We are a small maker of mechanical music pieces and sell through clock and antique dealers. We want a new top model: a singing-bird cage automaton with two birds on a gilt base.

1. Two birds of different size and colour sing in turn. Each turns its head, opens its beak with the notes and moves its tail. They can be seen from all four sides.
2. The song has gliding notes, and trills of at least eight notes a second halfway through a winding.
3. It is wound by hand, with no mains or battery. One winding gives at least 5 minutes of unbroken song, or 15 minutes with rests. Winding effort: 1.5 N m at most.
4. The owner chooses stop, song with rests or steady song from outside. Rests last about 10 seconds, and a dealer can adjust them. Stopping at any moment must do no harm.
5. It fits a display space 300 mm wide, 300 mm deep and 580 mm high, with everything that sticks out.
6. One person carries it by a single point at the top. Rate that lift at 45 N, which the piece's own weight must not exceed.
7. It stands in heated homes, at 30 to 70% relative humidity, and must keep its voice through the year.
8. A dealer can take out the whole mechanism with hand tools, without harming the gilding.
9. We will make 100 a year. Parts and labour should stay under 1,900 euros each, so costly tooling will not pay.

We run a mixed workshop for wood, metal, wire, printing and finishing. Around us are foundries, moulders, spinners, platers, heat treaters, leather and feather dealers, and clock-parts suppliers.

**Design reasoning**

**What the song costs in energy**

One turn of a cam arbor can hold a whole song. At about 9 seconds a song, 5 minutes needs some 33 turns, and rests cost no energy. The air is the largest fixed load. A pump board 45 by 66 mm, moving 3.3 mm on average, sweeps 9.8 cm³ on each side. Twenty strokes a song at 500 Pa take 20 × 19.6 cm³ × 500 Pa = 0.2 J, or 31 N mm at the cams.

A falling weight loses at once: 1 kg dropping half a metre gives 5 J, and the air alone takes 33 × 0.2 = 6.6 J. A mainspring at 0.8 N m over 8.5 turns gives 43 J. I choose a bought clock spring, 25 × 0.45 × 2,500 mm, in a 62 mm bore. A fusee would even out its pull, but adds a chain and a cone, so I accept a pace that falls as the spring runs down.

**Where everything goes**

The cage must stay open to view, so movement, bellows and whistle hang under its floor. The base could fill the 300 mm allowed, but the winding key must stand out in front. A 240 mm plinth leaves room for it: plinth and key together are 271 mm deep. The control is at the rear, inside the plinth's outline.

Three upright brass plates, 2.5 mm thick, carry the arbors. The motor and train lie between the front two, and the cams, levers and bellows behind. Steel pivots run in reamed holes in the brass.

**From barrel to air vane**

The barrel drives the cam arbor 7:1, so 8.5 turns give 59 songs. At half wind the cams get 800/7 = 114 N mm, or about 105 after losses. The pumps take some 31 to 36 and the levers about 20. The rest drives the governor.

Steps of 5:1, 4:1 and 15:1 bring the vane to 1,925 rpm at 6.4 cam turns a minute. The last step is a worm driven by its wheel. A single start on the same 3.2 mm pitch diameter would have a 7° lead, and friction of 0.12 would hold it fast. Four starts give 30°. The worm is hardened and polished.

The vane's hub is held on the worm by friction. When the train is caught, the vane runs on against that friction, which limits the blow on the teeth.

**One whistle that can glide**

A row of fixed whistles can trill but cannot glide. One whistle with a moving piston does both. Its cam lifts 7 mm, and the lever makes 15 mm of piston travel from that. A separate valve cuts the notes. Its cam has a trill tooth every 3.8°, which is ten notes a second at the intended pace. Those teeth are 2 mm apart at the rim, so the edge is milled after the disc is cut by laser.

The valve opens only 0.5 mm. Beech can move about 0.9 mm over the 34 mm between the chest's two fixings from dry winter to damp summer. The valve's seat therefore lies against a brass block screwed to the middle plate. The far end of the wooden chest is held in a slot with 1.6 mm of play.

**Rests without a second clock**

A separate timing train would need its own spring and governor. Instead, after the song a lever drops into a notch and hooks a finger on the bellows crank. The reservoir then leaks through a needle valve. As its lid sinks, a wire wedges the lever up again. About 9 cm³ at 0.8 cm³/s gives 11 seconds. The needle faces down and is reached by taking off the bottom cover. For steady song, the control holds the lever up.

**Six movements through two thin posts**

Each bird stands on a 9 mm brass tube with two 1.5 mm steel rods inside. One rod turns and swings the head about 29° each way. The other rises 2.3 mm. It opens the beak 20° and lets the tail dip 11°, so one cam serves both. The beak cams stand half a turn apart, and the birds answer each other. Set screws in each bird's linkage take up the errors of bent rods.

**Carrying it by the top**

A 5 mm brass ring passes through a hollow ball above the dome. Taken as a plain beam over 48 mm, it sees 45 × 48/4 = 540 N mm, or 44 MPa. The pull goes through the ball, neck, cap and 52 soldered bars to the lower bands. Two screws there carry 22.5 N each into the plywood floor, bearing on it at 0.7 MPa. Four more hold the base to the floor.

Bars of 1.6 mm wire at 14.2 mm pitch leave 12.6 mm gaps to look through.

**Making a hundred a year**

The price rules out moulds and embossing rolls. Friezes and flower reliefs are printed in resin and gilded. Walls and mouldings are routed plywood with gold paint, cheaper than carved wood and leaf. The bands' patterns are milled into brass strip.

Plates, levers and wheel blanks are laser-cut from sheet. Only holes and edges that matter are then reamed, milled or hobbed. Free-cutting brass suits the turned parts. The wheels are brass and their pinions steel. The ratchet and its click are hardened, because they hold the wound spring.

Mainspring, twisted corner wire, glass eyes, feathers, pins, clips and screws are bought. There are no cables or hoses; air runs in drilled and milled passages.

**Assembly and the dealer's bench**

The case is glued and gilded first. The movement is built on its middle plate, then hung under the floor on four brackets. The bare bird linkages are set and run before the bodies are closed and feathered. Floor and movement go down into the case, and the cage is screwed on last.

To service it, the dealer draws the key and removes four cover screws, the control handle with its one screw, and four floor screws. Cage, birds and movement then lift out together, and no gilded joint is opened.

**Check against the brief**

- Two birds, three movements each, seen from four sides: met.
- Gliding notes: met in the layout, with 15 mm of piston travel; the voice is to be tested.
- Trills: ten a second at the intended pace; to be tested, since the vane's drag is only estimated. The vane can be recut.
- Running time: 59 songs give about 9 minutes of steady running, 7 of them sounding, or 20 minutes with rests; to be tested for the same reason.
- Winding effort: 1.5 N m at full wind is expected, with no margin; to be tested on the bought spring. The 50 mm key bar then needs 30 N at each end. Friction in winding comes on top, so a miss is likely: a thinner spring must be chosen before release, and the running time reworked.
- Three settings and adjustable rests: met; the 11 seconds are to be tested.
- Stopping at any moment: the vane slips by design; wear of hook and finger is to be tested. If the brass finger wears, it must become steel.
- Size: met, at 240 wide, 271 deep and about 526 mm high with the ring raised.
- Lift: I estimate 4 to 4.5 kg, or 39 to 44 N, close to the limit; to be tested. The masses must first be summed piece by piece, and the plates cut lighter if they pass 45 N. The first piece must be weighed and proof-lifted, because solder and glue lie in the load path.
- Humidity: the valve is protected; leather and wooden boards are to be tested. Boards that warp must give way to plywood.
- Service: nine screws free it, but a lift without harm to the case isn't shown while the gap named below is so small.
- Cost: not costed; parts and labour must be priced against the 1,900 euros before release. Printed ornament, painted plywood, laser-cut blanks and the bought spring serve it.

Weak spots: the song slows towards the end of a winding; the brief sets its trill rate only at half wind. The crank's finger is timed to the pause notch only within half a tooth, at most 2.4° of the cams; the notch stays low for 3° past the catch, so the hook still catches. The middle and back plates pass the case opening with just 0.5 mm on the left, so the movement must be lifted straight. Routing errors and swelling can use that up: the opening must be widened or the plates trimmed.

design.py (build123d, millimetres) builds the pieces and their assembly, and ends with product, the parts list, where each made piece names the folder of its shop programs. Its other words: bodies: what moves as one, the first standing still; joins: how the copies of a body hold; joints: a tree, each at 0 in the pose drawn; stops: copies that meet at the end of a range; loops: pins that close a linkage; couples: gears, screws, belts and cables; followers: pushed along until they touch; springs: their two ends; order: each copy with the way it comes from, and how far; show: about six seconds of the product at work; slings: cloth or cord fast to two bodies; bends: pressed aside as the other moves; yearly: how many are made in a year; spec: the ratings, loads, sizes and flows of such a product; drives: what moves each axis. Part 1 of 4:

FILE: design.py
"""Singing-bird cage with two birds: a key-wound automaton on a gilt base.

A going barrel turns seven cams and, through a train with an air vane, a double bellows. The cams play a piston
whistle, time the pause, and work the head, beak and tail of each bird through two rods in its post.
"""
import math
from functools import cache

from build123d import *


# ---------------------------------------------------------------- sizes: base
FOOT_D, FOOT_AT, TENON_D, TENON_L = 18, 102, 6, 6
PLINTH_W, PLINTH_Z, PLINTH_T, PLINTH_R, PLINTH_EDGE = 240, 18, 12, 3, 1.5
HATCH_W, COVER_W, COVER_T, COVER_SCREW_AT, ACCESS_D = 150, 182, 4, (83, 50), 11  # way in from below
CASE_W, WALL_T, WALL_LAP, GROOVE, WOOD_FIT = 205, 9, 4.5, 3, 0.1  # thickness and joints of the walls
CORNICE_W, CORNICE_Z, NOSE_R, COVE_R, FLOOR_Z = 224, 118, 3, 6, 132
WELL_W, LUG, SPIGOT_H, FLOOR_SCREW_AT = 178, (18, 11), 4, (10, 84)  # opening under the floor
FLOOR_W, FLOOR_T, FELT_T, FLOOR_PAD = 183.6, 12, 1, 10  # the board under the cloth
FRIEZE_H, FRIEZE_W, OVOLO_R, OVOLO_AT, MOTIF_PITCH, MOTIFS = 14, 15.5, 11.5, (3.2, 1.2), 37, 6
RELIEF_Z, KEYHOLE_D, BARREL_AT = 76.5, 10.5, (42, 88)
KEY_D, KEY_Y, KEY_L, KEY_BAR_D, KEY_BAR_L, KEY_BAR_AT, KEY_ANGLE = 9, -78.5, 72, 5, 50, 66, 28
PLINTH_TOP, CASE_IN, FLOOR_TOP = PLINTH_Z + PLINTH_T, CASE_W - 2 * WALL_T, FLOOR_Z + FLOOR_T + FELT_T
WALL_Z = PLINTH_TOP - GROOVE

# ---------------------------------------------------------------- sizes: cage
CAGE_W, BAND_T, MITRE_LAND, BAR_SEAT_R = 191, 2.5, 0.4, 1.25
LOWER_BAND_H, UPPER_BAND_H, UPPER_BAND_Z, BAND_HOLE = 13, 8, 334, 3.1
GRAVER_R, RIM_W, RIM_CUT, PATTERN_CUT, BEAD_PITCH = 0.5, 1.9, 0.7, 0.4, 1.9
SCALE_PITCH, SCALE_R, PIP_BACK, CHEVRON_PITCH, CHEVRON_L = 5.3, 5, 3.4, 4.7, 2.6
BAR_D, BAR_PITCH, BARS_A_SIDE, BAR_R = 1.6, 14.2, 12, CAGE_W / 2 - BAND_T
BAR_FOOT, BAR_END, ROPE_END = 1.5, 19, 28  # the bars stand in blind seats, and end at these radii under the cap
ROPE_D, ROPE_WAIST, ROPE_CREST, ROPE_LEAD = 3, 1.9, 54, 4.5
DOME_Z, DOME_TOP, DOME_SLOPE, SHOULDER_ANGLE = 339, (34, 418.3), 12, 45
SPUN_T, CAP_D, CAP_STEP_D, CAP_STEP, CAP_FLAT_D, CROWN_D, CROWN_FLAT_D = 0.8, 72, 56, 1.2, 26, 46, 18
BALL_D, BALL_Z, BALL_HOLE_D = 50, 465, 9
CROWN_RIM, CROWN_SEAT = 1.5, 0.35  # the crown plate has a seat for each bar
STUD_D, STUD_L, NECK_THREAD, NECK_SPIGOT_D, NECK_DRAW = 5, 9.5, 7.5, 9, 0.2  # the nut draws crown plate, bars and cap up against the neck
RING_D, RING_WIRE, RING_TILT = 72, 5, 40.45

# ---------------------------------------------------------------- sizes: perch and birds
POST_D, TUBE_WALL, FLANGE_D, FLANGE_T, FLANGE_SCREW_R = 9, 0.5, 42, 1.5, 16
CROSSBAR_D, CROSSBAR_L, CROSSBAR_Z, CROSSBAR_ANGLE = 12, 172, 245.5, 45
ROD_D, ROD_HOLE, ROD_AT, ROD_BEND, GUIDE_D, GUIDE_T, GUIDE_SCREW_R = 1.5, 1.6, 1.5, 2, 26, 1.5, 9.5
LEAF_T, LEAF_FOLD, STALK_D, TIE_D, TIES_AT = 0.5, 30, 1, 1.2, (-80.5, 50)
LEG_D, LEG_AT, TOE_D, CLAW_AT = 2, 27, 1.4, 34
STALKS = {"Straight stalk": [("FEED", 25)], "Bent stalk": [("FEED", 6), ("BEND", 100, 2), ("FEED", 15)],
          "Tall stalk": [("FEED", 24), ("BEND", 130, 2), ("FEED", 15)]}
# Sprigs on the crossbar: place along it, angle round it from the top toward the rear, stalk, its turn, leaf
BAR_SPRIGS = ((-71, -8, "Straight stalk", 0, "Trefoil"), (-75, -52, "Bent stalk", -42, "Leaf"), (-84, -50, "Bent stalk", -112, "Leaf"),
              (-83, 70, "Bent stalk", 130, "Leaf"), (-60, 35, "Bent stalk", 5, "Leaf"), (-56, 68, "Straight stalk", 0, "Leaf"),
              (-40, 165, "Bent stalk", 35, "Leaf"), (80, -15, "Bent stalk", -35, "Trefoil"))
# Sprigs on the floor: place, stalk, its turn, leaf
FLOOR_SPRIGS = (((-18, 40), "Straight stalk", 0, "Leaf"), ((-7, 36), "Straight stalk", 0, "Leaf"), ((-15, 33), "Tall stalk", 205, "Leaf"),
                ((-3, 31), "Tall stalk", 262, "Leaf"), ((18, 40), "Tall stalk", 285, "Leaf"), ((12, 45), "Straight stalk", 0, "Leaf"),
                ((-12, 62), "Tall stalk", 150, "Leaf"))
LEAF_L, LEAF_W = 21, 15
# Inside a bird x runs to the tail and z up from the foot of its frame
NECK_AT, HEAD_Z, SPINDLE_D, SPINDLE_BORE, SPINDLE_HUB, SPINDLE_TOP = -15, 40.5, 4, 2, 6, 34.5
SHELF_T, SHELVES, FRAME_NEAR, WEBS_AT, FRAME_FAR, SHELL_SCREW = 1.5, (0, 16, 24), -4, (5.2, 5.8), 7.5, (0, 12)
SHELL_SCREW_Y, NECK_RATIO = FRAME_FAR + 1.8, 1.18  # the fork turns so much further than its crank
LIFTER_Z, LIFTER_H, LIFTER_T, NECK_CRANK, TAIL_ARM, TAIL_T, KNOB_R = 9, 3.5, 5, 8, 12, 3.8, 1.5
NECK_T, CRANK_BOSS_R, FORK_BOSS_R, LINKAGE_SCREW = 3, 3, 4, (1.6, 2)  # set screws hold crank, fork and lifter
BEAK_PIN, PIN_D, EYE_D, EYE_AT, SHELL_T, SOCKET_GAP, FLIGHTS = (-7, -0.5), 1, 3.2, 0.94, 1.9, 0.7, 7
PLUMAGE_T = 0.7
# Rows of a body from neck to rump: x and z on the back, x and z on the belly, half the width
RED = dict(
    at=(0, 0, 280.5), facing=-45, head_r=11.5, head_turn=46, beak=8.5, tiers=13, feathers=20,
    rows=((-2.5, 38.5, -26.5, 30.5, 12.2), (4, 32.5, -28.7, 22.5, 14), (13, 25.5, -26, 12.5, 15.3),
          (21, 18, -19.5, 2.5, 15.8), (28.5, 10.5, -9.5, -7.5, 15.3), (36, 3, 6, -17, 13.8),
          (45, -6, 25, -23, 11.3), (53, -14, 42, -26.5, 8), (60, -23, 53.5, -30, 5.5)),
    shoulder=(-4, 12, 23), wing=(77, 28), wing_slope=52, wing_yaw=4,
    tail_pin=(49, -18.5), knob_z=-13.5, tail_slope=47, tail_root=13,
    quills=((66, 0, 3), (65, 2.5, 0.5), (62, 4.5, -3)), quill=(3.6, 1.3))
YELLOW = dict(
    at=(9, 55, 175), facing=0, head_r=10.3, head_turn=0, beak=5.5, tiers=10, feathers=18,
    rows=((-3.4, 37.5, -24.8, 31.5, 11.2), (2.5, 33, -26.5, 24, 13.2), (8, 28, -24.5, 14, 14.3),
          (13, 23.3, -18.5, 4.5, 14.3), (18, 19, -6, -4.5, 13.2), (23, 14.3, 8, -5, 10.5),
          (28, 9, 19, -3.5, 7.5), (32, 4, 26, -3, 5.2)),
    shoulder=(-12, 11, 21), wing=(51, 20), wing_slope=23, wing_yaw=5,
    tail_pin=(23, 5.5), knob_z=5.5, tail_slope=44, tail_root=10,
    quills=((39, 0, 7.5), (40, 3, 2.5), (39, 2, -3.5), (34, 4, -9)), quill=(2.6, 2.2))
BIRDS = {"Red": RED, "Yellow": YELLOW}
# The tuft of down that hangs from the yellow bird's flank: how far out, and its rows from root to tip
TUFT_OUT = 6.5
TUFT = ((21, 1, 17.5, 1, 1.3), (22.3, -1.5, 16, -1.5, 2.4), (22.6, -4.5, 16, -4.5, 2.7), (21.3, -8, 16.3, -8, 2), (18.2, -11, 16.6, -11, 0.5))


def polar(r, angle, about=(0, 0)):
    return about[0] + r * math.cos(math.radians(angle)), about[1] + r * math.sin(math.radians(angle))


def bearing(a, b):
    """The direction from point a to point b, in degrees."""
    return math.degrees(math.atan2(b[1] - a[1], b[0] - a[0]))


def swung(point, about, angle):
    return polar(math.dist(about, point), bearing(about, point) + angle, about)


def four(x, y):
    return [(-x, -y), (x, -y), (x, y), (-x, y)]


def row(count, pitch):
    """Evenly spaced places about zero."""
    return [(k - (count - 1) / 2) * pitch for k in range(count)]


# ---------------------------------------------------------------- sizes: movement
# Places are (x, z) as seen from the front; a piece's y is that of its rear face. Plates and pillars
PLATE_T, FRONT_Y, MIDDLE_Y, BACK_Y = 2.5, -70, -27.5, 72.5
MIDDLE_FACE, BACK_FACE = MIDDLE_Y - PLATE_T, BACK_Y - PLATE_T
PILLAR_D, PILLAR_SPIGOT, RUN, SOLDER_GAP, PRESS, LIGHT_PRESS = 8, 6, 0.04, 0.05, 0.025, 0.015
PILLAR_THREAD, PILLAR_HOLE, STRIP_T = 7.5, 10, 0.8
FRONT_PILLARS, REAR_PILLARS = ((76, 119), (76, 50), (-52, 66), (-8, 119)), ((-22, 117), (66, 108), (66, 38))
HANGERS, HANGER_W, HANGER_T, HANGER_Z, HANGER_REACH, PLATE_SCREW = ((-45, 45), (-45, 45)), 14, 1.5, 119, 8.5, 2.5
# Each stage of the train: module, teeth of the wheel, teeth of the pinion, the pinion's shift
GREAT, SECOND, THIRD, BACKLASH = (0.7, 105, 15, 0.3), (0.6, 75, 15, 0.3), (0.5, 64, 16, 0.3), 0.06
# The wheel drives the worm, so its thread is steep: it passes 63% at a friction of 0.12, 45% at 0.19, and locks only at 0.39
WORM_MODULE, WORM_TEETH, WORM_STARTS, WORM_ANGLE, WORM_ENDS, WORM_PLAY = 0.4, 60, 4, 30, (-4, 8.7), 0.08
WORM_PITCH = math.pi * WORM_MODULE / math.cos(math.radians(WORM_ANGLE))
WORM_D, WORM_LEAD = WORM_STARTS * WORM_MODULE / math.sin(math.radians(WORM_ANGLE)), WORM_STARTS * WORM_PITCH
WORM_WHEEL_D, CRANK_RATIO = WORM_TEETH * WORM_PITCH / math.pi, SECOND[1] / SECOND[2] * THIRD[1] / THIRD[2]
CAMS_AT = polar(GREAT[0] * (GREAT[1] + GREAT[2]) / 2, 215, BARREL_AT)
THIRD_AT = polar(SECOND[0] * (SECOND[1] + SECOND[2]) / 2, 135, CAMS_AT)
CRANK_AT = polar(THIRD[0] * (THIRD[1] + THIRD[2]) / 2, 155, THIRD_AT)
WORM_X, WORM_Y = CRANK_AT[0] - (WORM_WHEEL_D + WORM_D) / 2, -50
# Barrel, mainspring and click work
BARREL_Y, BARREL_BORE, BARREL_WALL, BARREL_L, RIM_L, LID_D, LID_PRESS = -40, 62, 2, 29.4, 4, 63.5, 0.09
SPRING_W, SPRING_T, SPRING_COILS, CORE_D, JOURNAL_D, PIVOT_D = 25, 0.45, 20, 14, 9, 7
HOOK_D, HOOK_NECK, HOOK_HEAD, PEEN, PRY_D, PRY_AT = 2.5, (3.2, 0.55), (4.2, 0.35), 0.5, 4, 27
SQUARE, SQUARE_R, SQUARE_END_Y, CROSS_PIN_Y, CROSS_PIN_D = 5, 0.55, -86, -76.3, 2
SQUARE_PLAY = 0.1  # one broach cuts the squares of ratchet and key
RATCHET_TEETH, RATCHET_R, RATCHET_ROOT, RATCHET_T, RATCHET_Y = 18, 11, 9, 2.5, -72.7
CLICK_AT, CLICK_R, CLICK_BORE, CLICK_SHANK, CLICK_SPRING_SCREWS, BLADE_ROOT_R = (26, 109), 5, 6, 4, ((67, 106), (74, 106)), 2
# Arbors, wheels and governor
CAM_ARBOR_D, CAM_PIVOT_D, ARBOR_FLAT, SET_ANGLE, SMALL_PIVOT = 5, 3.5, 0.5, 90, 2.5
PINION_Y, PINION_L, PINION_HUB, CAM_WHEEL_Y, THIRD_WHEEL_Y = -39.5, 5, (9, 6), -36.2, -56
COLLET_D, COLLET_L, COLLET_SPIGOT, CAM_T, WHEEL_T, WORM_WHEEL_T = 16, 6, 8, 2, 1.5, 2
# A steady pin clocks each cam on its collet, and a cone point in a dimple clocks and places the collet on the arbor
STEADY_PIN, STEADY_R, STEADY_HOLE, DIMPLE = (2, 6), 6, 2.1, 1.2
COCK_W, COCK_T, COCK_R, COCK_GAP, COCK_PINS, WORM_PIVOT, OIL_SINK, TAPPED = 12, 5, 3.5, 18, (-4, 4), 2, (3, 3), (6.5, 8)
COCK_HOLE, COCK_SLOT = 2.02, (2.5, 2.04)  # in the middle plate, a hole places a cock's first pin and a slot clocks its second
FLY_R, FLY_H, FLY_T, FLY_Z, FLY_NOTCH, FLY_HUB, FLY_SLIT, FLY_SPRING_L = 17.5, 23, 0.3, 107, (4.4, 13), (6, 6), 3, 5.2
CLIP_D, CLIP_BORE, CLIP_T, CLIP_GROOVE = 4, 1.5, 0.4, 0.5
CRANK_D, CRANK_L, CRANK_R, CRANK_ANGLE, LINK_T, LINK_Y = 10, 4, 2.5, 65, 1.5, -21.5
CRANK_FLAT, CRANK_FLAT_L = 0.3, 3.5  # on the crank arbor, under the crank's set screw
# Cams and their levers
RIGHT_SHAFT, LEFT_SHAFT, SPRING_BAR = polar(38, 45, CAMS_AT), (-23, 33), (24, 122)
SHAFT_D, SHAFT_PIVOT, SLEEVE_D, SLEEVE_SEAT, SLEEVE_BORE, SLEEVE_PLAY = 3.9, 3, 7, 6, 4, 0.1
LEVER_T, BOSS_R, EYE_R, HEAD_LEVER_T, HEAD_BOSS_R, VALVE_LEVER_T, VALVE_CAM_Y, TAPPET_X, TAPPET_W = 2, 5, 2.5, 4, 7, 6, -13.5, -26.3, 4.4
SONG_R, NOTE_LIFT, NOTE_RISE, NOTE_FALL, SONG_NOSE, NOSE, CREST, TOUCH = 30, 1, 2.7, 1.4, 0.5, 0.8, 0.2, 0.01
PITCH_R, PITCH_LIFT, LOBE_R, LOBE_LIFT, HEAD_NOSE = 23.5, 7, 19, 2.2, 1.5
BEAK_NOSE_AT, VALVE_NOSE_AT, PITCH_NOSE_AT, HEAD_NOSE_AT = 76, 187, 8, 170
# After the song the pause lever drops into its cam's notch, and its hook catches the crank's finger
# The cams then stand at PAUSE_TURN; counted from there, the notch falls, lies low, and has risen before the finger comes round again
PAUSE_R, PAUSE_NOSE_AT, PAUSE_TURN, PAUSE_NOTCH, PAUSE_DROP = 26, 90, 339.5, (-11, -8, 3, 12), 3.2
FINGER_R, CATCH_TIP, CATCH_DEPTH = 10, 0.3, 2.3
ROD_COLLAR, ROD_SPRING_L, TOE_R = (3.6, 2), 14, 3
HOOK_AT, HOOK_REACH, HEAD_CRANK, HEAD_LEVER_Z, CRANK_PIN_Z = (-10.5, 104), 2.4, 12, 115, 109
HEAD_KNEE = (-15, 85, 2.5)  # a head lever bends round its cam's lobes here
COIL_D, COIL_SPAN, BAR_HOOK, ROD_HOOK = 4, 25, 2, 0.8
# One bird's phrase: how long each note sounds and the rest after it, in degrees of the cams, and its share of the lift
TRILL = ((0.4, 1.35, 0.5),)  # a tooth every 3.8 degrees: ten notes a second at half wind
PHRASE = ((8, 2, 1),) * 2 + TRILL * 14 + ((10, 2, 1),) + TRILL * 8 + ((6, 0, 1),)
# The tune and the turns of a head: from, to, and the level held between
TUNE = ((-12, 1, 0.5), (9, 12, 0.2), (21, 27, 0.55), (40, 46, 0.25), (58, 62, 0.6), (75, 90, 0.15), (111, 113, 0.95), (122, 132, 0.6),
        (150, 160, 0), (170, 182, 0.3), (190, 194, 0), (205, 212, 0.35), (222, 226, 0.1), (236, 240, 0.45), (246, 249, 0.2),
        (256, 271, 0.45), (286, 290, 1), (302, 312, 0.3), (326, 336, 0.7))
WARBLES, WARBLE = (75, 122, 256, 302), (2.6, 1.3, 0.04)  # the holds that waver; pitch, length and level of their ripples
GLANCES = ((-4, 4, 0), (18, 26, 1), (54, 64, -1), (92, 98, 1), (126, 136, -1), (152, 158, 0.2), (175, 185, 0),
           (200, 212, -1), (240, 252, 1), (280, 290, -1), (312, 320, 0.5), (340, 346, -0.5))
# Bellows: three chambers side by side on a wind chest
CHEST_X, CHEST_Y, CHEST_Z, CHEST_FLOOR_T = (-80, -38), (MIDDLE_Y, 29), (36, 58), 3
BOARD_T, PUMP_T, CHAMBER, BOARD_W, BOARD_H, BOARD_Y, BOARD_TENON = 4, 6, 8, 45, 66, 4.5, 3
SKIN_T, SKIN_LAP, PLEAT, PLEAT_FLAT, SEAL_H = 0.25, 1.9, 8, 1.6, 8
LEATHER_T, HINGE_GAP, HINGE_DEPTH, HINGE_SLOT = 0.5, 0.3, 4, 0.6
OUTER_X = CHEST_X[0] + BOARD_T / 2
PUMP_X = OUTER_X + CHAMBER + (BOARD_T + PUMP_T) / 2
INNER_X = PUMP_X + CHAMBER + (BOARD_T + PUMP_T) / 2
LID_X = INNER_X + CHAMBER + BOARD_T
CHAMBERS = (OUTER_X + (BOARD_T + CHAMBER) / 2, INNER_X - (BOARD_T + CHAMBER) / 2, LID_X - (BOARD_T + CHAMBER) / 2)
PORT_D, OUTLET_Y, INLET_Y, FEED_Y, POCKET_Z, FLAP, FLAP_ROOT = 4.5, -5, 14, 3, 51, (7, 16), 4
# The brass wind block is screwed to the middle plate and carries the chest, whose far end can swell along a slot
CHEST_SCREW, CHEST_SLOT, BLOCK_SCREWS, BLOCK_FOOT_ZS = (-72, 46), (4.5, 3.2), ((-21, 46), (13, 51.5)), (39.5, 52.5)
PUMP_PIN, LID_SPRING_Y, LID_SPRING_IN = (PUMP_X, 108), 8, 3
BLEED_AT, BLEED_D, JET_D, JET_L, JET_SPIGOT, NEEDLE_D, NEEDLE_ANGLE = (-66, -3), 0.8, 7, 6, 5, 3, 20
CARD_T, SIDE_CARD_L, TOP_CARD_L, CARD_Z = 0.3, 54, 27, 61
# As the reservoir's lid sinks, its wire wedges the pause lever up: 9 cm3 leave by the bleed before the hook lets go
LID_SWING, PAUSE_AT = 8, (-46, 114)
RELIEF_AT, RELIEF_PORT, RELIEF_FLAP, PALLET_D, PALLET_T = (-3, 100), 8, (12, 20), 11, 0.3
# Note valve and whistle
VALVE_AT, VALVE_LIFT, VALVE_D, VALVE_STEM, VALVE_PAD_X, VALVE_SPRING_X = (-12, 48), 0.5, 6.5, 2, -29.6, -48
SEAT_T, BLOCK_T, BLOCK_Y, BLOCK_Z, CHANNEL = 2, 5, (MIDDLE_Y, 27), (36, 57), (4, 2.5)
BLOCK_X = CHEST_X[1] + SEAT_T
WHISTLE_AT, WHISTLE_D, WHISTLE_BORE, WHISTLE_L, WHISTLE_SOCKET = (20, 42), 9, 7, 48, 2.5
# The mouth acts as 13 more of air column, so the piston's travel sounds 2.5 to 4.9 kHz
FIPPLE_L, FLUE, MOUTH_DEPTH, MOUTH_RAMP, AIR_COLUMN, PISTON_L, PISTON_HOOK_X = 8, 0.45, 0.65, 25, 15.5, 16, 46
WHISTLE_X = BLOCK_X + BLOCK_T - WHISTLE_SOCKET
# The control for stop, song with pauses and steady song, through the rear wall
CONTROL_AT, CONTROL_D, CONTROL_SWING, CONTROL_END_Y = (-83.5, 100), 4, 20, 84
STOP_PIN, LIFT_PIN, CONTROL_PIN_D = polar(29, 43, CONTROL_AT), polar(24, 7, CONTROL_AT), 2
HANDLE_D, HANDLE_Y, HANDLE_L, HANDLE_SCREW, HANDLE_ARM = 9, 76, 38, 4, 33

BOTTOM, TOP = (Align.CENTER, Align.CENTER, Align.MIN), (Align.CENTER, Align.CENTER, Align.MAX)
CUT = Mode.SUBTRACT
QUARTERS = [Rot(0, 0, a) for a in (0, 90, 180, 270)]


# ---------------------------------------------------------------- sketches and paths that pieces share
def section(outline, bore=()):
    """Half the section of a turned piece, from points (diameter, z) or (diameter, z, radius of the arc to it)."""
    inside = [(d, z) for d, z in reversed(bore)] or [(0, outline[-1][1]), (0, outline[0][1])]
    points = [*outline, *inside]
    with BuildSketch(Plane.XZ) as half:
        with BuildLine():
            for a, b in zip(points, points[1:] + points[:1]):
                start, end = (a[0] / 2, a[1]), (b[0] / 2, b[1])
                if math.dist(start, end) > 1e-6:
                    RadiusArc(start, end, b[2]) if len(b) > 2 else Line(start, end)
        make_face()
    return half.sketch


def stepped(*steps, start=0, lead=0.2):
    """The outline of a shaft of steps (diameter, length), with a lead-in at both ends."""
    points, z = [], start
    for d, length in steps:
        points += [(d, z), (d, z + length)]
        z += length
    first, last = steps[0][0], steps[-1][0]
    return [(first - 2 * lead, start), (first, start + lead), *points[1:-1], (last, z - lead), (last - 2 * lead, z)]


def limb(*nodes, about=(0, 0)):
    """The outline of a lever: circles (x, y, radius), each joined to the next by its tangents."""
    nodes = [((x - about[0], y - about[1]), r) for x, y, r in nodes]
    with BuildSketch() as outline:
        for (a, ra), (b, rb) in zip(nodes, nodes[1:]):
            way, spread = bearing(a, b), math.degrees(math.acos((ra - rb) / math.dist(a, b)))
            with BuildLine():
                ThreePointArc(polar(ra, way + spread, a), polar(ra, way + 180, a), polar(ra, way - spread, a))
                Line(polar(ra, way - spread, a), polar(rb, way - spread, b))
                ThreePointArc(polar(rb, way - spread, b), polar(rb, way, b), polar(rb, way + spread, b))
                Line(polar(rb, way + spread, b), polar(ra, way + spread, a))
            make_face()
    return outline.sketch


def rounded(points, radius):
    with BuildSketch() as outline:
        with BuildLine():
            FilletPolyline(*points, radius=radius, close=True)
        make_face()
    return outline.sketch


def route(moves):
    """The centre line of a bent wire that starts up z and first bends toward x; and its frame at the far end."""
    edges, at = [], Plane.XY
    for word, amount, *more in moves:
        if word == "TURN":
            at = Plane(at.location * Rot(0, 0, amount))
        elif word == "FEED":
            edges.append(Edge.make_line(at.origin, at.origin + at.z_dir * amount))
            at = at.offset(amount)
        else:
            half, end = (at.location * Pos(more[0], 0, 0) * Rot(0, a, 0) * Pos(-more[0], 0, 0) for a in (amount / 2, amount))
            edges.append(Edge.make_three_point_arc(at.origin, half.position, end.position))
            at = Plane(end)
    return Wire(edges), at


def corners(radius, *legs):
    """Moves for a wire with square corners; each leg is its length from corner to corner, or a ("TURN", angle)."""
    lengths = [k for k, leg in enumerate(legs) if not isinstance(leg, tuple)]
    moves = []
    for k, leg in enumerate(legs):
        if isinstance(leg, tuple):
            moves.append(leg)
            continue
        if k != lengths[0]:
            moves.append(("BEND", 90, radius))
        moves.append(("FEED", leg - radius * ((k != lengths[0]) + (k != lengths[-1]))))
    return moves


def bent_wire(d, moves):
    with BuildPart() as wire:
        with BuildSketch():
            Circle(d / 2)
        sweep(path=route(moves)[0])
    return wire.part


def tube(d, bore, length):
    with BuildPart() as part:
        with BuildSketch():
            Circle(d / 2)
            Circle(bore / 2, mode=CUT)
        extrude(amount=length)
    return part.part


def turned(outline, bore=0):
    with BuildPart() as part:
        revolve(section(outline, [(bore, outline[0][1]), (bore, outline[-1][1])] if bore else ()), Axis.Z)
    return part.part


def hole(at, along, d, depth, point=False):
    """The room that a drill leaves, from its mouth inward; point: with the cone of a twist drill."""
    return Plane(at, z_dir=along) * turned([(d, 0), (d, depth), *([(0, depth + 0.3 * d)] if point else [])])


def tapped_hole(at, along, d, thread, depth):
    core = {2.5: 2.05, 4: 3.3}[d]
    return Plane(at, z_dir=along) * turned([(d, 0), (d, thread), (core, thread), (core, depth), (0, depth + 0.3 * core)])


def countersunk(at, along, d, head, depth):
    return Plane(at, z_dir=along) * turned([(head, 0), (d, (head - d) / 2), (d, depth)])


def place(at, z_dir, x_dir=None):
    return Plane(at, x_dir=x_dir, z_dir=z_dir).location


def front(at, y, angle=0):
    """The place of a piece that stands out to the front from y, turned left by angle."""
    return Pos(at[0], y, at[1]) * Rot(90, 0, 0) * Rot(0, 0, angle)


def rear(at, y, angle=0):
    return front(at, y, angle) * Rot(180, 0, 0)


def point(at, y):
    return [at[0], y, at[1]]


# ---------------------------------------------------------------- base
FEET = [(x, y) for x in (-FOOT_AT, FOOT_AT) for y in (-FOOT_AT, FOOT_AT)]
FLOOR_SCREWS, COVER_SCREWS = four(*FLOOR_SCREW_AT), four(*COVER_SCREW_AT)
DRIVER_HOLES = [*FLOOR_SCREWS, (CONTROL_AT[0], HANDLE_Y + HANDLE_SCREW)]
FLANGE_SCREWS = [polar(FLANGE_SCREW_R, a) for a in (30, 150, 270)]
HANGER_SCREWS = [(x, y) for xs, y in zip(HANGERS, (FRONT_Y - PLATE_T - HANGER_REACH, BACK_Y + HANGER_REACH)) for x in xs]
GUIDE_SCREWS = [polar(side * GUIDE_SCREW_R, b["facing"], b["at"]) for b in BIRDS.values() for side in (-1, 1)]
UP, DOWN = (0, 0, 1), (0, 0, -1)
FOOT = [(4, 0), (FOOT_D, 8.8, -FOOT_D / 2), (9, 16.6, -FOOT_D / 2), (9, PLINTH_Z), (TENON_D - WOOD_FIT, PLINTH_Z),
        (TENON_D - WOOD_FIT, PLINTH_Z + TENON_L - 1), (TENON_D - 1, PLINTH_Z + TENON_L - 0.5)]


def make_foot():
    return turned(FOOT)


def wall_groove():
    """The plinth's groove for the walls, with room for their corners."""
    with BuildSketch() as groove:
        Rectangle(CASE_W + 2 * WOOD_FIT, CASE_W + 2 * WOOD_FIT)
        with GridLocations(CASE_W - 3, CASE_W - 3, 2, 2):
            Circle(3.2)
        Rectangle(CASE_IN - 2 * WOOD_FIT, CASE_IN - 2 * WOOD_FIT, mode=CUT)
    return groove.sketch


def make_plinth():
    with BuildPart() as plinth:
        with BuildSketch():
            RectangleRounded(PLINTH_W, PLINTH_W, PLINTH_R)
        extrude(amount=PLINTH_T)
        fillet(plinth.edges().filter_by(Plane.XY), PLINTH_EDGE)
        extrude(Pos(0, 0, PLINTH_T) * wall_groove(), amount=GROOVE, dir=DOWN, mode=CUT)
        for width, depth in ((COVER_W + 0.6, COVER_T), (HATCH_W, PLINTH_T)):
            with BuildSketch():
                RectangleRounded(width, width, 6)
            extrude(amount=depth, mode=CUT)
        add([hole((*at, 0), UP, ACCESS_D, PLINTH_T) for at in DRIVER_HOLES], mode=CUT)
        add([hole((*at, 0), UP, 1.8, PLINTH_T) for at in COVER_SCREWS], mode=CUT)
        add([hole((*at, 0), UP, TENON_D, TENON_L) for at in FEET], mode=CUT)
    return plinth.part


def make_bottom_cover():
    with BuildPart() as cover:
        with BuildSketch():
            RectangleRounded(COVER_W, COVER_W, 6)
            with PolarLocations(36, 8):  # sound holes
                Circle(5, mode=CUT)
        extrude(amount=COVER_T)
        add([countersunk((*at, 0), UP, 2.7, 5.2, COVER_T) for at in COVER_SCREWS], mode=CUT)
    return cover.part


def end_wall(at, d):
    """The front or rear wall, with its one hole; z is its thickness."""
    with BuildPart() as wall:
        with BuildSketch():
            Rectangle(CASE_W - 2 * WALL_LAP, CORNICE_Z - WALL_Z, align=(Align.CENTER, Align.MIN))
            with Locations((at[0], at[1] - WALL_Z)):
                Circle(d / 2, mode=CUT)
        extrude(amount=WALL_T)
    return wall.part


def make_front_wall():
    return end_wall(BARREL_AT, KEYHOLE_D)


def make_rear_wall():
    return end_wall(CONTROL_AT, HANDLE_D + 1.5)


def make_side_wall():
    with BuildPart() as wall:
        Box(CASE_W, CORNICE_Z - WALL_Z, WALL_T, align=(Align.CENTER, Align.MIN, Align.MIN))
        with Locations(*[(side * (CASE_W - WALL_T) / 2, 0, WALL_LAP) for side in (-1, 1)]):  # rebates for the end walls
            Box(WALL_T, CORNICE_Z - WALL_Z, WALL_T, align=(Align.CENTER, Align.MIN, Align.MIN), mode=CUT)
    return wall.part


def well():
    """The movement hangs through it; a lug in front and one behind take the floor's screws."""
    edge, (half, reach) = WELL_W / 2, LUG
    side = ((edge, edge), (half, edge), (half, edge - reach), (-half, edge - reach), (-half, edge), (-edge, edge))
    return rounded([swung(p, (0, 0), a) for a in (0, 180) for p in side], 4)


def make_cornice():
    height, reach = FLOOR_Z - CORNICE_Z, CORNICE_W / 2 - NOSE_R
    under = height - 2 * NOSE_R
    with BuildPart() as cornice:
        with Locations((0, 0, under)):
            Box(CORNICE_W, CORNICE_W, 2 * NOSE_R, align=BOTTOM)
        fillet(cornice.edges(), NOSE_R - 0.01)
        with BuildPart():
            Box(2 * reach, 2 * reach, under, align=BOTTOM)
            with BuildSketch(Plane.XZ, Plane.YZ):  # the cove
                with Locations(*[(side * reach, under - 2 * COVE_R) for side in (-1, 1)]):
                    SlotCenterToCenter(2 * COVE_R, 2 * COVE_R, rotation=90)
            extrude(amount=CORNICE_W, both=True, mode=CUT)
        Box(CASE_IN - 2 * WOOD_FIT, CASE_IN - 2 * WOOD_FIT, SPIGOT_H, align=TOP)
        extrude(well(), amount=height, both=True, mode=CUT)
        add([countersunk((*at, -SPIGOT_H), UP, 3.2, 6.2, height + SPIGOT_H) for at in FLOOR_SCREWS], mode=CUT)
    return cornice.part


def floor_outline():
    """Clear of the bars, with a pad behind the middle of each lower band."""
    edge = FLOOR_W / 2
    side = ((edge, 4 - edge), (edge, -FLOOR_PAD / 2 - 3), (BAR_R - WOOD_FIT, -FLOOR_PAD / 2 + 2),
            (BAR_R - WOOD_FIT, FLOOR_PAD / 2 - 2), (edge, FLOOR_PAD / 2 + 3), (edge, edge - 4))
    with BuildSketch() as outline:
        Polygon(*[swung(p, (0, 0), a) for a in (0, 90, 180, 270) for p in side], align=None)
        with Locations(*[b["at"][:2] for b in BIRDS.values()]):
            Circle(POST_D / 2 + WOOD_FIT, mode=CUT)
    return outline.sketch


# Pilot holes: place, way in, diameter, depth
FLOOR_PILOTS = [*[((*at, 0), UP, 2, 9) for at in FLOOR_SCREWS + HANGER_SCREWS], *[((*at, 0), UP, 1.4, 8) for at in GUIDE_SCREWS],
                *[((*at, FLOOR_T), DOWN, 1.4, 8) for at in FLANGE_SCREWS], *[((*at, FLOOR_T), DOWN, STALK_D + 0.1, 6) for at, *_ in FLOOR_SPRIGS],
                *[((*polar(BAR_R, a), LOWER_BAND_H / 2), (*polar(-1, a), 0), 2, 12) for a in (90, 270)]]


def make_floor():
    with BuildPart() as floor:
        extrude(floor_outline(), amount=FLOOR_T, dir=UP)
        add([hole(*pilot, True) for pilot in FLOOR_PILOTS], mode=CUT)
    return floor.part


def make_floor_felt():
    with BuildPart() as felt:
        extrude(floor_outline(), amount=FELT_T, dir=UP)
        add([hole((*at, 0), UP, 2.2, FELT_T) for at in FLANGE_SCREWS], mode=CUT)
        add([hole((*at, 0), UP, 1.6, FELT_T) for at, *_ in FLOOR_SPRIGS], mode=CUT)
    return felt.part


def rib(a, b, c, r):
    """A round rib on the arc through three points."""
    arc = Edge.make_three_point_arc(a, b, c)
    with BuildPart() as part:
        with BuildSketch(Plane(a, z_dir=arc.tangent_at(0))):
            Circle(r)
        sweep(path=arc)
    return part.part


def bud(a, b, r):
    """A pointed bud from a to b."""
    length = math.dist(a, b)
    arc = ((length / 2) ** 2 + (r - 0.3) ** 2) / (2 * (r - 0.3))
    return Plane(a, z_dir=Vector(b) - Vector(a)) * turned([(0.6, 0), (0.6, length, -arc)])


def on_ovolo(x, angle, rise=0.0):
    out, z = polar(OVOLO_R + rise, angle, OVOLO_AT)
    return x, -out, z


def make_frieze():
    with BuildPart() as frieze:
        with BuildSketch(Plane.YZ):
            with Locations((-OVOLO_AT[0], OVOLO_AT[1])):
                Circle(OVOLO_R)
            Rectangle(OVOLO_AT[0], FRIEZE_H, align=(Align.MAX, Align.MIN))
            Rectangle(FRIEZE_W, OVOLO_AT[1], align=(Align.MAX, Align.MIN))
        extrude(amount=PLINTH_W / 2, both=True)
        ornament = []
        for x in row(MOTIFS, MOTIF_PITCH):
            ornament.append(bud(on_ovolo(x - 6, 29, -2), on_ovolo(x + 6, 29, -2), 4.3))
            ornament.append(bud(on_ovolo(x - 5.5, 72, -1), on_ovolo(x + 5.5, 72, -1), 2.4))
            for s in (-1, 1):
                for r, *spots in ((1.2, (4.5, 62, -1.6), (6.9, 33, 0.3), (3, -2, -1.6)),
                                  (1.8, (11.5, 60, -2.2), (11, 33, -0.2), (7.5, 2, -2.2)),
                                  (1.4, (18, 92, -1.8), (16.2, 45, 0.5), (11.5, -4, -1.8))):
                    ornament.append(rib(*[on_ovolo(x + s * dx, a, rise) for dx, a, rise in spots], r))
                ornament.append(bud(on_ovolo(x + s * 6.5, 66, -0.8), on_ovolo(x + s * 14.5, 72, -0.8), 2))
        for x in row(MOTIFS + 1, MOTIF_PITCH):
            ornament.append(bud(on_ovolo(x, 38, -0.6), on_ovolo(x, -2, -0.6), 2))
        add(ornament)
        with BuildSketch():  # mitres
            reach = FRIEZE_W + 3
            Polygon((-CASE_W / 2, 0), (-CASE_W / 2 - reach, -reach), (CASE_W / 2 + reach, -reach), (CASE_W / 2, 0), align=None)
        extrude(amount=2 * FRIEZE_H, mode=Mode.INTERSECT)
    return frieze.part


PETALS = (((0.5, 11), 8.8), ((-0.7, -8.5), 9.3), ((-10, -0.8), 10), ((10.6, 0), 9.8))
ROSETTES = ((-37, 0), (41, -4.6))
BUDS = (((-10, 10), (-25, 24), 4.4), ((-9, -11), (-25, -19.5), 4.2), ((8, -9), (21, -21), 4.2), ((7.5, 14), (13.5, 25.5), 3.6),
        ((9, 11.5), (20, 13.5), 3.6), ((-36, 7.5), (-39, 19), 4.1), ((-59.5, 8.5), (-66, 18), 4.3), ((-54.5, 2.3), (-67.5, 4), 3),
        ((-46, -2), (-61, -4), 4.1), ((-45, -4.5), (-55, -15.5), 3.7), ((52.5, 8), (57, 19), 3.8),
        ((57.5, 0), (69.5, -1), 3), ((61.5, -4.5), (68, -14.5), 3.9), ((23, 2), (34, 5), 2.4), ((22, -2), (33, -5.5), 2.2))
STEMS = (((-44, 1), (-54, 4), (-62, 12)), ((-17, 1), (-23, 4), (-31, 3)), ((-17, 0), (-23, -2.5), (-31, -3)),
         ((18, 0), (23, 2), (28, 3.5)), ((18, 1.5), (23, -2), (33, -4)), ((46, -1), (51, 5), (54, 12)),
         ((47, 0), (57, -0.8), (64, -8)), ((-50, 2), (-54, 2.6), (-60, 2.8)), ((54, 0.6), (58, 0.3), (63, -0.6)),
         ((-44, -1), (-48, -2.6), (-52, -2.8)), ((-43, -3), (-46.5, -6), (-49, -9)), ((-36.5, 6), (-36.6, 9), (-37.3, 12)))


def petal(r, height):
    """A dished petal with a rolled rim."""
    return turned([(2 * r, -0.5), (2 * r, 0.3 * height), (1.5 * r, height, -0.25 * r - 0.45 * height), (0.7 * r, height - 0.15 * r), (0, height - 0.15 * r)])


def make_relief():
    with BuildPart() as relief:
        spray = [Pos(*at) * Rot(0, 0, bearing((0, 0), at) + 12) * petal(r, 2.6 + 0.25 * k) for k, (at, r) in enumerate(PETALS)]
        for at, r in PETALS:
            for fan in (-24, 0, 24):  # veins
                way = bearing((0, 0), at) + fan
                spray.append(bud((*polar(1.9, way), 2.8), (*polar(math.hypot(*at) + 0.35 * r, way), 1.3), 1.35))
        spray += [Pos(*polar(1.9, a), 3.6) * turned([(0, -2.3), (0, 2.3, -2.3)]) for a in (60, 180, 300)]
        for centre in ROSETTES:
            spray += [Pos(*polar(6.2, 20 + 72 * k, centre)) * petal(4.2, 2.2 + 0.1 * k) for k in range(5)]
            spray += [Pos(*polar(3.4, 56 + 72 * k, centre)) * petal(2.3, 3 + 0.1 * k) for k in range(5)]
            spray.append(Pos(*centre, 2.6) * turned([(0, -2), (0, 2, -2)]))
        for a, b, r in BUDS:
            lobed = r > 3.5
            spray.append(bud((*a, 0.2), (*b, 0.4), 0.7 * r if lobed else r))
            for side in (-1, 1) if lobed else ():  # sepals
                start, end = (polar(side * off * r, bearing(a, b) + 90, p) for off, p in ((0.3, a), (0.7, b)))
                spray.append(bud((*start, -0.1), (*polar(0.82 * math.dist(start, end), bearing(start, end), start), -0.1), 0.56 * r))
        spray += [rib(*[(*p, 0.4) for p in stem], 1.1 + 0.02 * k) for k, stem in enumerate(STEMS)]
        add(spray)
        split(bisect_by=Plane.XY)
    return relief.part


# ---------------------------------------------------------------- cage
BAR_XS = row(BARS_A_SIDE, BAR_PITCH)
ROPE_AT = BAR_R - ROPE_D / 2
SLOPE = math.tan(math.radians(DOME_SLOPE))


def graver(*points, depth):
    """What a ball cutter takes out of a band's face along a line, or an arc through three points."""
    path = [(x, y, BAND_T - depth + GRAVER_R) for x, y in points]
    return rib(*path, GRAVER_R) if len(path) == 3 else hole(path[0], Vector(path[1]) - Vector(path[0]), 2 * GRAVER_R, math.dist(*path))


def scales(screwed):
    """The arcs of a lower band; they leave the middle plain where it has a screw."""
    edge = LOWER_BAND_H / 2 - RIM_W
    back = math.sqrt(SCALE_R ** 2 - edge ** 2)
    return [((x + back, -edge), (x + SCALE_R, 0), (x + back, edge)) for x in (p - PIP_BACK for p in row(35, SCALE_PITCH) if p or not screwed)]


def pips(screwed):
    return [(arc[1][0] - PIP_BACK, 0) for arc in scales(screwed)]


def chevrons():
    edge = UPPER_BAND_H / 2 - RIM_W
    return [((x - CHEVRON_L / 2, -edge), (x + CHEVRON_L / 2, 0), (x - CHEVRON_L / 2, edge)) for x in row(39, CHEVRON_PITCH)]


def beads(height):
    """The nicks that part each rim into beads."""
    return [((x, side * (height / 2 - RIM_W)), (x, side * (height / 2 + 0.6))) for side in (-1, 1) for x in row(99, BEAD_PITCH)]


def bar_seat():
    """What a ball cutter takes out along z, from where it stops."""
    return turned([(0, -BAR_SEAT_R), (2 * BAR_SEAT_R, 0, -BAR_SEAT_R), (2 * BAR_SEAT_R, 2 * LOWER_BAND_H)])


def band(height, foot, pattern, screw_hole=0):
    """One side of a band, its face toward z: mitred, rimmed with beads, and seated for the bars from foot upward."""
    with BuildPart() as strip:
        with BuildSketch(Plane.XZ):
            half = [(CAGE_W / 2 - BAND_T, 0), (CAGE_W / 2 - MITRE_LAND, BAND_T - MITRE_LAND), (CAGE_W / 2 - MITRE_LAND, BAND_T)]
            Polygon(*half, *[(-x, z) for x, z in reversed(half)], align=None)
        extrude(amount=height / 2, both=True)
        add([place((x, foot - height / 2, BAR_D / 2 - BAR_SEAT_R), (0, 1, 0), (0, 0, -1)) * bar_seat() for x in BAR_XS], mode=CUT)
        add([graver(*nick, depth=PATTERN_CUT) for nick in beads(height)] + pattern, mode=CUT)
        with BuildSketch(Plane.YZ):
            with Locations(*[(side * (height / 2 - RIM_W), BAND_T - RIM_CUT + 2 * GRAVER_R) for side in (-1, 1)]):
                SlotCenterToCenter(2 * GRAVER_R, 2 * GRAVER_R, rotation=90)
        extrude(amount=CAGE_W, both=True, mode=CUT)
        if screw_hole:
            add(hole((0, 0, 0), UP, screw_hole, BAND_T), mode=CUT)
    return strip.part


def scaled_band(screw_hole):
    dimple = turned([(0, -GRAVER_R), (0, GRAVER_R, -GRAVER_R)])
    return band(LOWER_BAND_H, BAR_FOOT, [graver(*arc, depth=PATTERN_CUT) for arc in scales(screw_hole)]
                + [Pos(*at, BAND_T - PATTERN_CUT + GRAVER_R) * dimple for at in pips(screw_hole)], screw_hole)


def make_lower_band():
    return scaled_band(BAND_HOLE)


def make_side_band():
    return scaled_band(0)


def chevron_path(points):
    with BuildLine() as path:
        FilletPolyline(*[(x, y, BAND_T - PATTERN_CUT + GRAVER_R) for x, y in points], radius=0.8)
    return path.wire()


def make_upper_band():
    grooves = []
    for path in map(chevron_path, chevrons()):
        with BuildPart() as groove:
            with BuildSketch(Plane(path @ 0, z_dir=path % 0)):
                Circle(GRAVER_R)
            sweep(path=path)
        grooves.append(groove.part)
    return band(UPPER_BAND_H, -BAR_FOOT, grooves)


def cone_z(r):
    """The height of the bars' centres where they run in under the cap."""
    return DOME_TOP[1] + (DOME_TOP[0] - r) * SLOPE


def bar_moves(r, end, d=BAR_D):
    """A bar that stands r from the axis: upright, over the shoulder, along the dome, and in under the cap."""
    a, b = math.radians(SHOULDER_ANGLE), math.radians(90 - DOME_SLOPE)
    inward, rise = r - DOME_TOP[0], DOME_TOP[1] - (d - BAR_D) / 2 / math.sin(b) - DOME_Z
    p, q, s, t = 1 - math.cos(a), math.cos(a) - math.cos(b), math.sin(a), math.sin(b) - math.sin(a)
    shoulder, dome = (inward * t - q * rise) / (p * t - q * s), (p * rise - s * inward) / (p * t - q * s)
    return [("FEED", DOME_Z - FLOOR_Z - BAR_FOOT), ("BEND", SHOULDER_ANGLE, shoulder),
            ("BEND", 90 - DOME_SLOPE - SHOULDER_ANGLE, dome), ("FEED", (DOME_TOP[0] - end) / math.sin(b))]


BAR_MOVES = [bar_moves(math.hypot(x, BAR_R), BAR_END) for x in BAR_XS[BARS_A_SIDE // 2:]]
ROPE_MOVES = bar_moves(math.hypot(ROPE_AT, ROPE_AT), ROPE_END, ROPE_D)


def make_bar(k):
    """The k-th bar from the middle of a side."""
    return bent_wire(BAR_D, BAR_MOVES[k])


def rope_frame(path, s):
    """The section of a corner bar s along it, turned with its twist."""
    way = path.tangent_at(s / path.length)
    return Plane(path.position_at(s / path.length), x_dir=Vector(0, 1, 0).cross(way), z_dir=way).location * Rot(0, 0, 360 * s / ROPE_LEAD)


def rope_section():
    """The crests of the two strands, and the grooves between them."""
    x, y = polar(ROPE_D / 2, ROPE_CREST / 2)
    with BuildSketch() as strands:
        with BuildLine():
            for side in (1, -1):
                ThreePointArc((side * x, -side * y), (side * ROPE_D / 2, 0), (side * x, side * y))
                ThreePointArc((side * x, side * y), (0, side * ROPE_WAIST / 2), (-side * x, side * y))
        make_face()
    return strands.face()


def make_corner_bar():
    # Rope wire, sold by the metre and laid over the cage's jig; its two strands are drawn as one solid
    path, strands = route(ROPE_MOVES)[0], rope_section()
    count = round(8 * path.length / ROPE_LEAD)
    with BuildPart() as bar:
        loft([rope_frame(path, path.length * k / count) * strands for k in range(count + 1)], ruled=True, clean=False)
    return bar.part


def bar_places(k):
    x = BAR_XS[BARS_A_SIDE // 2 + k]
    return [q * Pos(side * x, -BAR_R, FLOOR_Z + BAR_FOOT) * Rot(0, 0, bearing((side * x, -BAR_R), (0, 0))) for q in QUARTERS for side in (-1, 1)]


BAR_RISE = BAR_D / 2 / math.cos(math.radians(DOME_SLOPE))
CAP_Z = cone_z(CAP_FLAT_D / 2) + BAR_RISE + CAP_STEP
CROWN_T = CROWN_RIM + (CROWN_D - CROWN_FLAT_D) / 2 * SLOPE
CROWN_Z = cone_z(CROWN_FLAT_D / 2) - BAR_RISE + CROWN_SEAT - CROWN_T
# The underside of the cap, as (radius, z) from the hole outward
CAP = [(NECK_SPIGOT_D / 2 + 0.05, 0), (CAP_FLAT_D / 2, 0),
       *[(r, cone_z(r) + BAR_RISE + step - CAP_Z) for r, step in ((CAP_STEP_D / 2 - 2, CAP_STEP), (CAP_STEP_D / 2, 0), (CAP_D / 2, 0))]]
CROWN, CROWN_BORE = [(CROWN_D, 0), (CROWN_D, CROWN_RIM), (CROWN_FLAT_D, CROWN_T)], STUD_D + 0.3
NECK_Z = CAP_Z + SPUN_T
NECK_H = BALL_Z - math.sqrt((BALL_D / 2) ** 2 - 6 ** 2) - NECK_Z
NECK_DROP = NECK_Z - CROWN_Z - CROWN_T - NECK_DRAW
NECK = [(STUD_D - 0.8, -NECK_DROP - STUD_L), (STUD_D, 0.4 - NECK_DROP - STUD_L), (STUD_D, -NECK_DROP), (NECK_SPIGOT_D, -NECK_DROP),
        (NECK_SPIGOT_D, 0), (25, 0), (25, 1.5), (22, 2), (17, 4.5, -3), (10, 8, 3.5), (10, 10), (16, 13, 3), (16, NECK_H)]

def make_cap():
    with BuildPart() as cap:
        with BuildSketch(Plane.XZ):
            Polygon(*CAP, *[(r, z + SPUN_T) for r, z in reversed(CAP)], align=None)
        revolve(axis=Axis.Z)
    return cap.part


def crown_seats():
    """For each bar of the front, the frame of its seat: z runs outward down the slope, from under the bar's end."""
    return [Rot(0, 0, bearing((0, 0), (x, -BAR_R))) * Pos(BAR_END, 0, cone_z(BAR_END) - CROWN_Z) * Rot(0, 90 + DOME_SLOPE, 0) * Pos(BAR_D / 2 - BAR_SEAT_R, 0, 0)
            for x in BAR_XS]


def make_crown_plate():
    with BuildPart() as crown:
        add(turned(CROWN, CROWN_BORE))
        add([q * seat * Rot(0, 0, 180) * bar_seat() for q in QUARTERS for seat in crown_seats()], mode=CUT)
    return crown.part


def make_neck():
    with BuildPart() as neck:
        revolve(section(NECK), Axis.Z)
        add(hole((0, 0, NECK_H), DOWN, 12, 1.5), mode=CUT)  # seat of the ball
    return neck.part


def make_ball_half():
    """The seam runs through both holes, so that the halves close over the ring."""
    # The ball is hollow
    with BuildPart() as half:
        with BuildSketch(Plane.XZ):
            Circle(BALL_D / 2)
            Circle(BALL_D / 2 - SPUN_T, mode=CUT)
            Rectangle(BALL_D, BALL_D, align=Align.MIN, mode=Mode.INTERSECT)
        revolve(axis=Axis.Z)
        add(hole((-BALL_D, 0, 0), (1, 0, 0), BALL_HOLE_D, 2 * BALL_D), mode=CUT)
    return half.part


RING_R = (RING_D - RING_WIRE) / 2
RING_DROP = math.sqrt(RING_R ** 2 - (BALL_D / 2 - SPUN_T) ** 2)


def make_ring():
    # A closed hoop, whose ends are butted and silver-brazed before the ball closes over it
    with BuildPart() as ring:
        with BuildSketch():
            Circle(RING_WIRE / 2)
        revolve(axis=Axis((RING_R, 0, 0), (0, 1, 0)))
    return ring.part


# ---------------------------------------------------------------- perch and foliage
POST_BORE = POST_D - 2 * TUBE_WALL
PLUG_COLLAR, PLUG_SPIGOT = 0.8, 6.4
FLANGE = [(FLANGE_D, 0), (FLANGE_D, FLANGE_T - 0.3), (FLANGE_D - 0.6, FLANGE_T), (11.5, FLANGE_T), (11.5, 4), (10.7, 4.4)]
GUIDE = stepped((GUIDE_D, GUIDE_T), (POST_BORE - 2 * SOLDER_GAP, 5), start=-GUIDE_T)
PLUG = stepped((POST_BORE - 2 * SOLDER_GAP, 4), (POST_D, PLUG_COLLAR), (PLUG_SPIGOT - SOLDER_GAP, SHELF_T), start=-4 - PLUG_COLLAR)
CROSSBAR = Pos(0, 0, CROSSBAR_Z) * Rot(0, 0, CROSSBAR_ANGLE)


def post_length(bird):
    return bird["at"][2] - PLUG_COLLAR - FLOOR_Z


def make_post(bird):
    return tube(POST_D, POST_BORE, post_length(bird))


def make_post_flange():
    with BuildPart() as flange:
        add(turned(FLANGE, POST_D + SOLDER_GAP))
        add([countersunk((*at, FLANGE_T), DOWN, 2.2, 4.1, FLANGE_T) for at in FLANGE_SCREWS], mode=CUT)
    return flange.part


def rod_holes():
    return [hole((x, 0, -10), UP, ROD_HOLE, 20) for x in (-ROD_AT, ROD_AT)]


def make_rod_guide():
    with BuildPart() as guide:
        revolve(section(GUIDE), Axis.Z)
        add(rod_holes() + [countersunk((x, 0, -GUIDE_T), UP, 2.2, 4.1, GUIDE_T) for x in (-GUIDE_SCREW_R, GUIDE_SCREW_R)], mode=CUT)
    return guide.part


def make_post_plug():
    with BuildPart() as plug:
        revolve(section(PLUG), Axis.Z)
        add(rod_holes(), mode=CUT)
    return plug.part


def make_crossbar():
    with BuildPart() as bar:
        with BuildSketch(Plane.YZ):
            Circle(CROSSBAR_D / 2)
            Circle(CROSSBAR_D / 2 - TUBE_WALL, mode=CUT)
        extrude(amount=CROSSBAR_L / 2, both=True)
        Cylinder((POST_D + SOLDER_GAP) / 2, CROSSBAR_D, mode=CUT)
        add([hole((side * LEG_AT, 0, 0), UP, LEG_D + 0.1, CROSSBAR_D) for side in (-1, 1)], mode=CUT)
        add([Pos(s, 0, 0) * Rot(-a, 0, 0) * hole((0, 0, 0), UP, STALK_D + 0.1, CROSSBAR_D) for s, a, *_ in BAR_SPRIGS], mode=CUT)
    return bar.part


def blade(base, way, length, width, side):
    """The toothed edge of one side of a leaf, from its base to its tip."""
    edge = [(length * k / 14, side * width / 2 * math.sin(math.pi * (k / 14) ** 0.85) ** 0.8 * (1.04 if k % 2 else 0.93)) for k in range(1, 14)]
    return [swung((base[0] + x, base[1] + y), base, way) for x, y in edge]


def half_leaf(trefoil):
    """What lies on one side of the midrib: one leaf, or an end leaf and one of the pair below it."""
    if not trefoil:
        return [(0, 0), (0, 0.5), *blade((0, 0), 0, LEAF_L, LEAF_W, 1), (LEAF_L, 0.3), (LEAF_L, 0)]
    lower, upper = (blade((1.5, 0.5), 74, 19, 10.5, side) for side in (-1, 1))
    return [(0, 0), (0, 0.5), *upper[2:], polar(19, 74, (1.5, 0.5)), *lower[:1:-1], (6, 1),
            *blade((7, 0), 0, 15, 15, 1), (22, 0.3), (22, 0)]


def leaf(trefoil):
    """A cloth leaf along x, creased round its stalk."""
    outline, outer = half_leaf(trefoil), STALK_D / 2 + LEAF_T
    with BuildPart() as part:
        with BuildSketch(Plane(Rot(LEAF_FOLD / 2, 0, 0) * Pos(0, 0, -outer))):
            Polygon(*outline[::-1], align=None)
        extrude(amount=LEAF_T)
        with BuildSketch(Plane(Rot(LEAF_FOLD / 2, 0, 0) * Pos(0, 0, -outer))):
            Polygon((0, 0), (outline[-1][0], 0), (outline[-1][0], 0.2), (0, 0.2), align=None)
        extrude(amount=LEAF_T)
        mirror(about=Plane.XZ)
        with BuildSketch(Plane.YZ):
            Circle(outer)
            Circle(STALK_D / 2, mode=CUT)
            Polygon((0, 0), polar(2 * outer, -90 - LEAF_FOLD / 2), polar(2 * outer, -90 + LEAF_FOLD / 2), align=None, mode=Mode.INTERSECT)
        extrude(amount=outline[-1][0])
    return part.part


def make_leaf():
    return leaf(False)


def make_trefoil():
    return leaf(True)


def make_stalk(kind):
    return bent_wire(STALK_D, STALKS[kind])


def sprigs():
    """Each sprig: its stalk's name and place, and its leaf's; leaves show their face to the front."""
    found = []
    roots = [(CROSSBAR * Pos(s, 0, 0) * Rot(-a, 0, 0) * Pos(0, 0, CROSSBAR_D / 2 - (7 if stalk == "Straight stalk" else 2.5)), stalk, turn, kind)
             for s, a, stalk, turn, kind in BAR_SPRIGS]
    roots += [(Pos(*at, FLOOR_TOP - FELT_T - 5), *rest) for at, *rest in FLOOR_SPRIGS]
    for root, stalk, turn, kind in roots:
        root = root * Rot(0, 0, turn)
        end = Plane(root * route(STALKS[stalk])[1].location)
        back = Vector(0.1, 1, -0.5) if stalk == "Straight stalk" else end.x_dir + Vector(0.1, 0.7, 0)
        found.append((stalk, root, kind, place(end.origin - end.z_dir * 13, back - end.z_dir * back.dot(end.z_dir), end.z_dir)))
    return found


COILS = {"Claw": (TOE_D, 2, 11), "Vine tie": (TIE_D, 2, 1.6)}  # wound round the crossbar: wire, turns, pitch
LEG_MOVES = [("FEED", 3), ("BEND", 72, 6), ("FEED", 13), ("TURN", 180), ("BEND", 50, 4), ("FEED", 1.5)]


def make_coil(kind):
    d, turns, pitch = COILS[kind]
    with BuildPart() as coil:
        with BuildLine():
            helix = Helix(pitch, pitch * turns, (CROSSBAR_D + d) / 2)
        with BuildSketch(Plane(helix @ 0, z_dir=helix % 0)):
            Circle(d / 2)
        sweep(is_frenet=True)
    return coil.part


def make_leg():
    return bent_wire(LEG_D, LEG_MOVES)


# ---------------------------------------------------------------- birds
def stand(bird):
    return Pos(*bird["at"]) * Rot(0, 0, bird["facing"])


def rod_at(bird, side):
    """Where the push rod (1) or the head rod (-1) of a bird stands."""
    return polar(side * ROD_AT, bird["facing"], bird["at"])


def between(rows, t):
    """The row at t, from 0 to 1, on a smooth curve through the rows."""
    t = min(max(t, 0), 1) * (len(rows) - 1)
    k = min(int(t), len(rows) - 2)
    b, c, t = rows[k], rows[k + 1], t - k
    a = rows[k - 1] if k else [2 * p - q for p, q in zip(b, c)]
    d = rows[k + 2] if k + 2 < len(rows) else [2 * q - p for p, q in zip(b, c)]
    return [q + t * (r - p + t * (2 * p - 5 * q + 4 * r - s + t * (3 * (q - r) + s - p))) / 2 for p, q, r, s in zip(a, b, c, d)]


def girth(rows, t, count, rise=0.0, zigzag=0.0):
    """Points round the body at t, standing rise off it; every other one lies zigzag further along."""
    points = []
    for k in range(count):
        angle = 2 * math.pi * (k + 0.5) / count
        x0, z0, x1, z1, width = between(rows, t + (zigzag if k % 2 else -zigzag))
        f = 0.5 + math.cos(angle) * (0.5 + rise / math.hypot(x0 - x1, z0 - z1))
        points.append((x1 + (x0 - x1) * f, (width + rise) * math.sin(angle), z1 + (z0 - z1) * f))
    return points


def smooth(rows, rise=0.0, end=1.0):
    return Solid.make_loft([Wire([Edge.make_spline(girth(rows, end * k / 8, 12, rise), periodic=True, parameters=list(range(13)))]) for k in range(9)])


def plumage(rows, tiers, feathers, step=0.2):
    """A body through rows, covered with tiers of pointed feathers that lap like shingles."""
    rings = [girth(rows, 0, 2 * feathers)]
    for k in range(1, tiers):
        zigzag = (0.3 if k % 2 else -0.3) / tiers
        rings += [girth(rows, k / tiers, 2 * feathers, step, zigzag), girth(rows, (k + 0.1) / tiers, 2 * feathers, -step, zigzag)]
    return Solid.make_loft([Wire.make_polygon(ring) for ring in (*rings, girth(rows, 1, 2 * feathers))], ruled=True)


def wing_seat(bird):
    """The left wing's inner face: x runs to its tip, z away from the body."""
    x, out, z = bird["shoulder"]
    return Plane(Pos(x, -out, z) * Rot(0, bird["wing_slope"], 0) * Rot(0, 0, bird["wing_yaw"]) * Rot(90, 0, 0))


def wing_outline(bird, grow=0.0):
    length, width = bird["wing"]
    return wing_seat(bird) * limb(*[(x * length, y * width, r * width + grow) for x, y, r in ((0.16, 0, 0.38), (0.4, 0, 0.46), (0.72, 0.03, 0.3))])


def flight_feather(bird, k, grow=0.0):
    length, width = bird["wing"]
    return wing_seat(bird) * limb((0.42 * length, (0.105 * k - 0.33) * width, 0.11 * width + grow),
                                  ((0.975 - 0.04 * k) * length, (0.07 * k - 0.1) * width, 0.065 * width + grow))


@cache
def body_openings(name):
    """Through shell and plumage alike: the wings' seats, the tail's slot, the head's socket and the post's hole."""
    bird = BIRDS[name]
    x, z = bird["tail_pin"]
    with BuildPart() as seats:
        for outline in (wing_outline(bird, 0.2), *[flight_feather(bird, k, 0.2) for k in range(FLIGHTS)]):
            extrude(outline, amount=12, dir=wing_seat(bird).z_dir)
        mirror(about=Plane.XZ)
    slot = Plane.XZ * limb((x - TAIL_ARM, bird["knob_z"], 5), (x, z, 3.2), (*polar(bird["tail_root"] + 4, -bird["tail_slope"] + (5 if bird is RED else -5), (x, z)), 3.3))
    return [*seats.solids(), Solid.extrude((Pos(0, -2.2, 0) * slot).face(), (0, 4.4, 0)),
            Pos(NECK_AT, 0, HEAD_Z) * Rot(90, 0, 20) * Solid.make_sphere(bird["head_r"] + SOCKET_GAP), hole((0, 0, 2), DOWN, POST_D + 0.3, 30)]
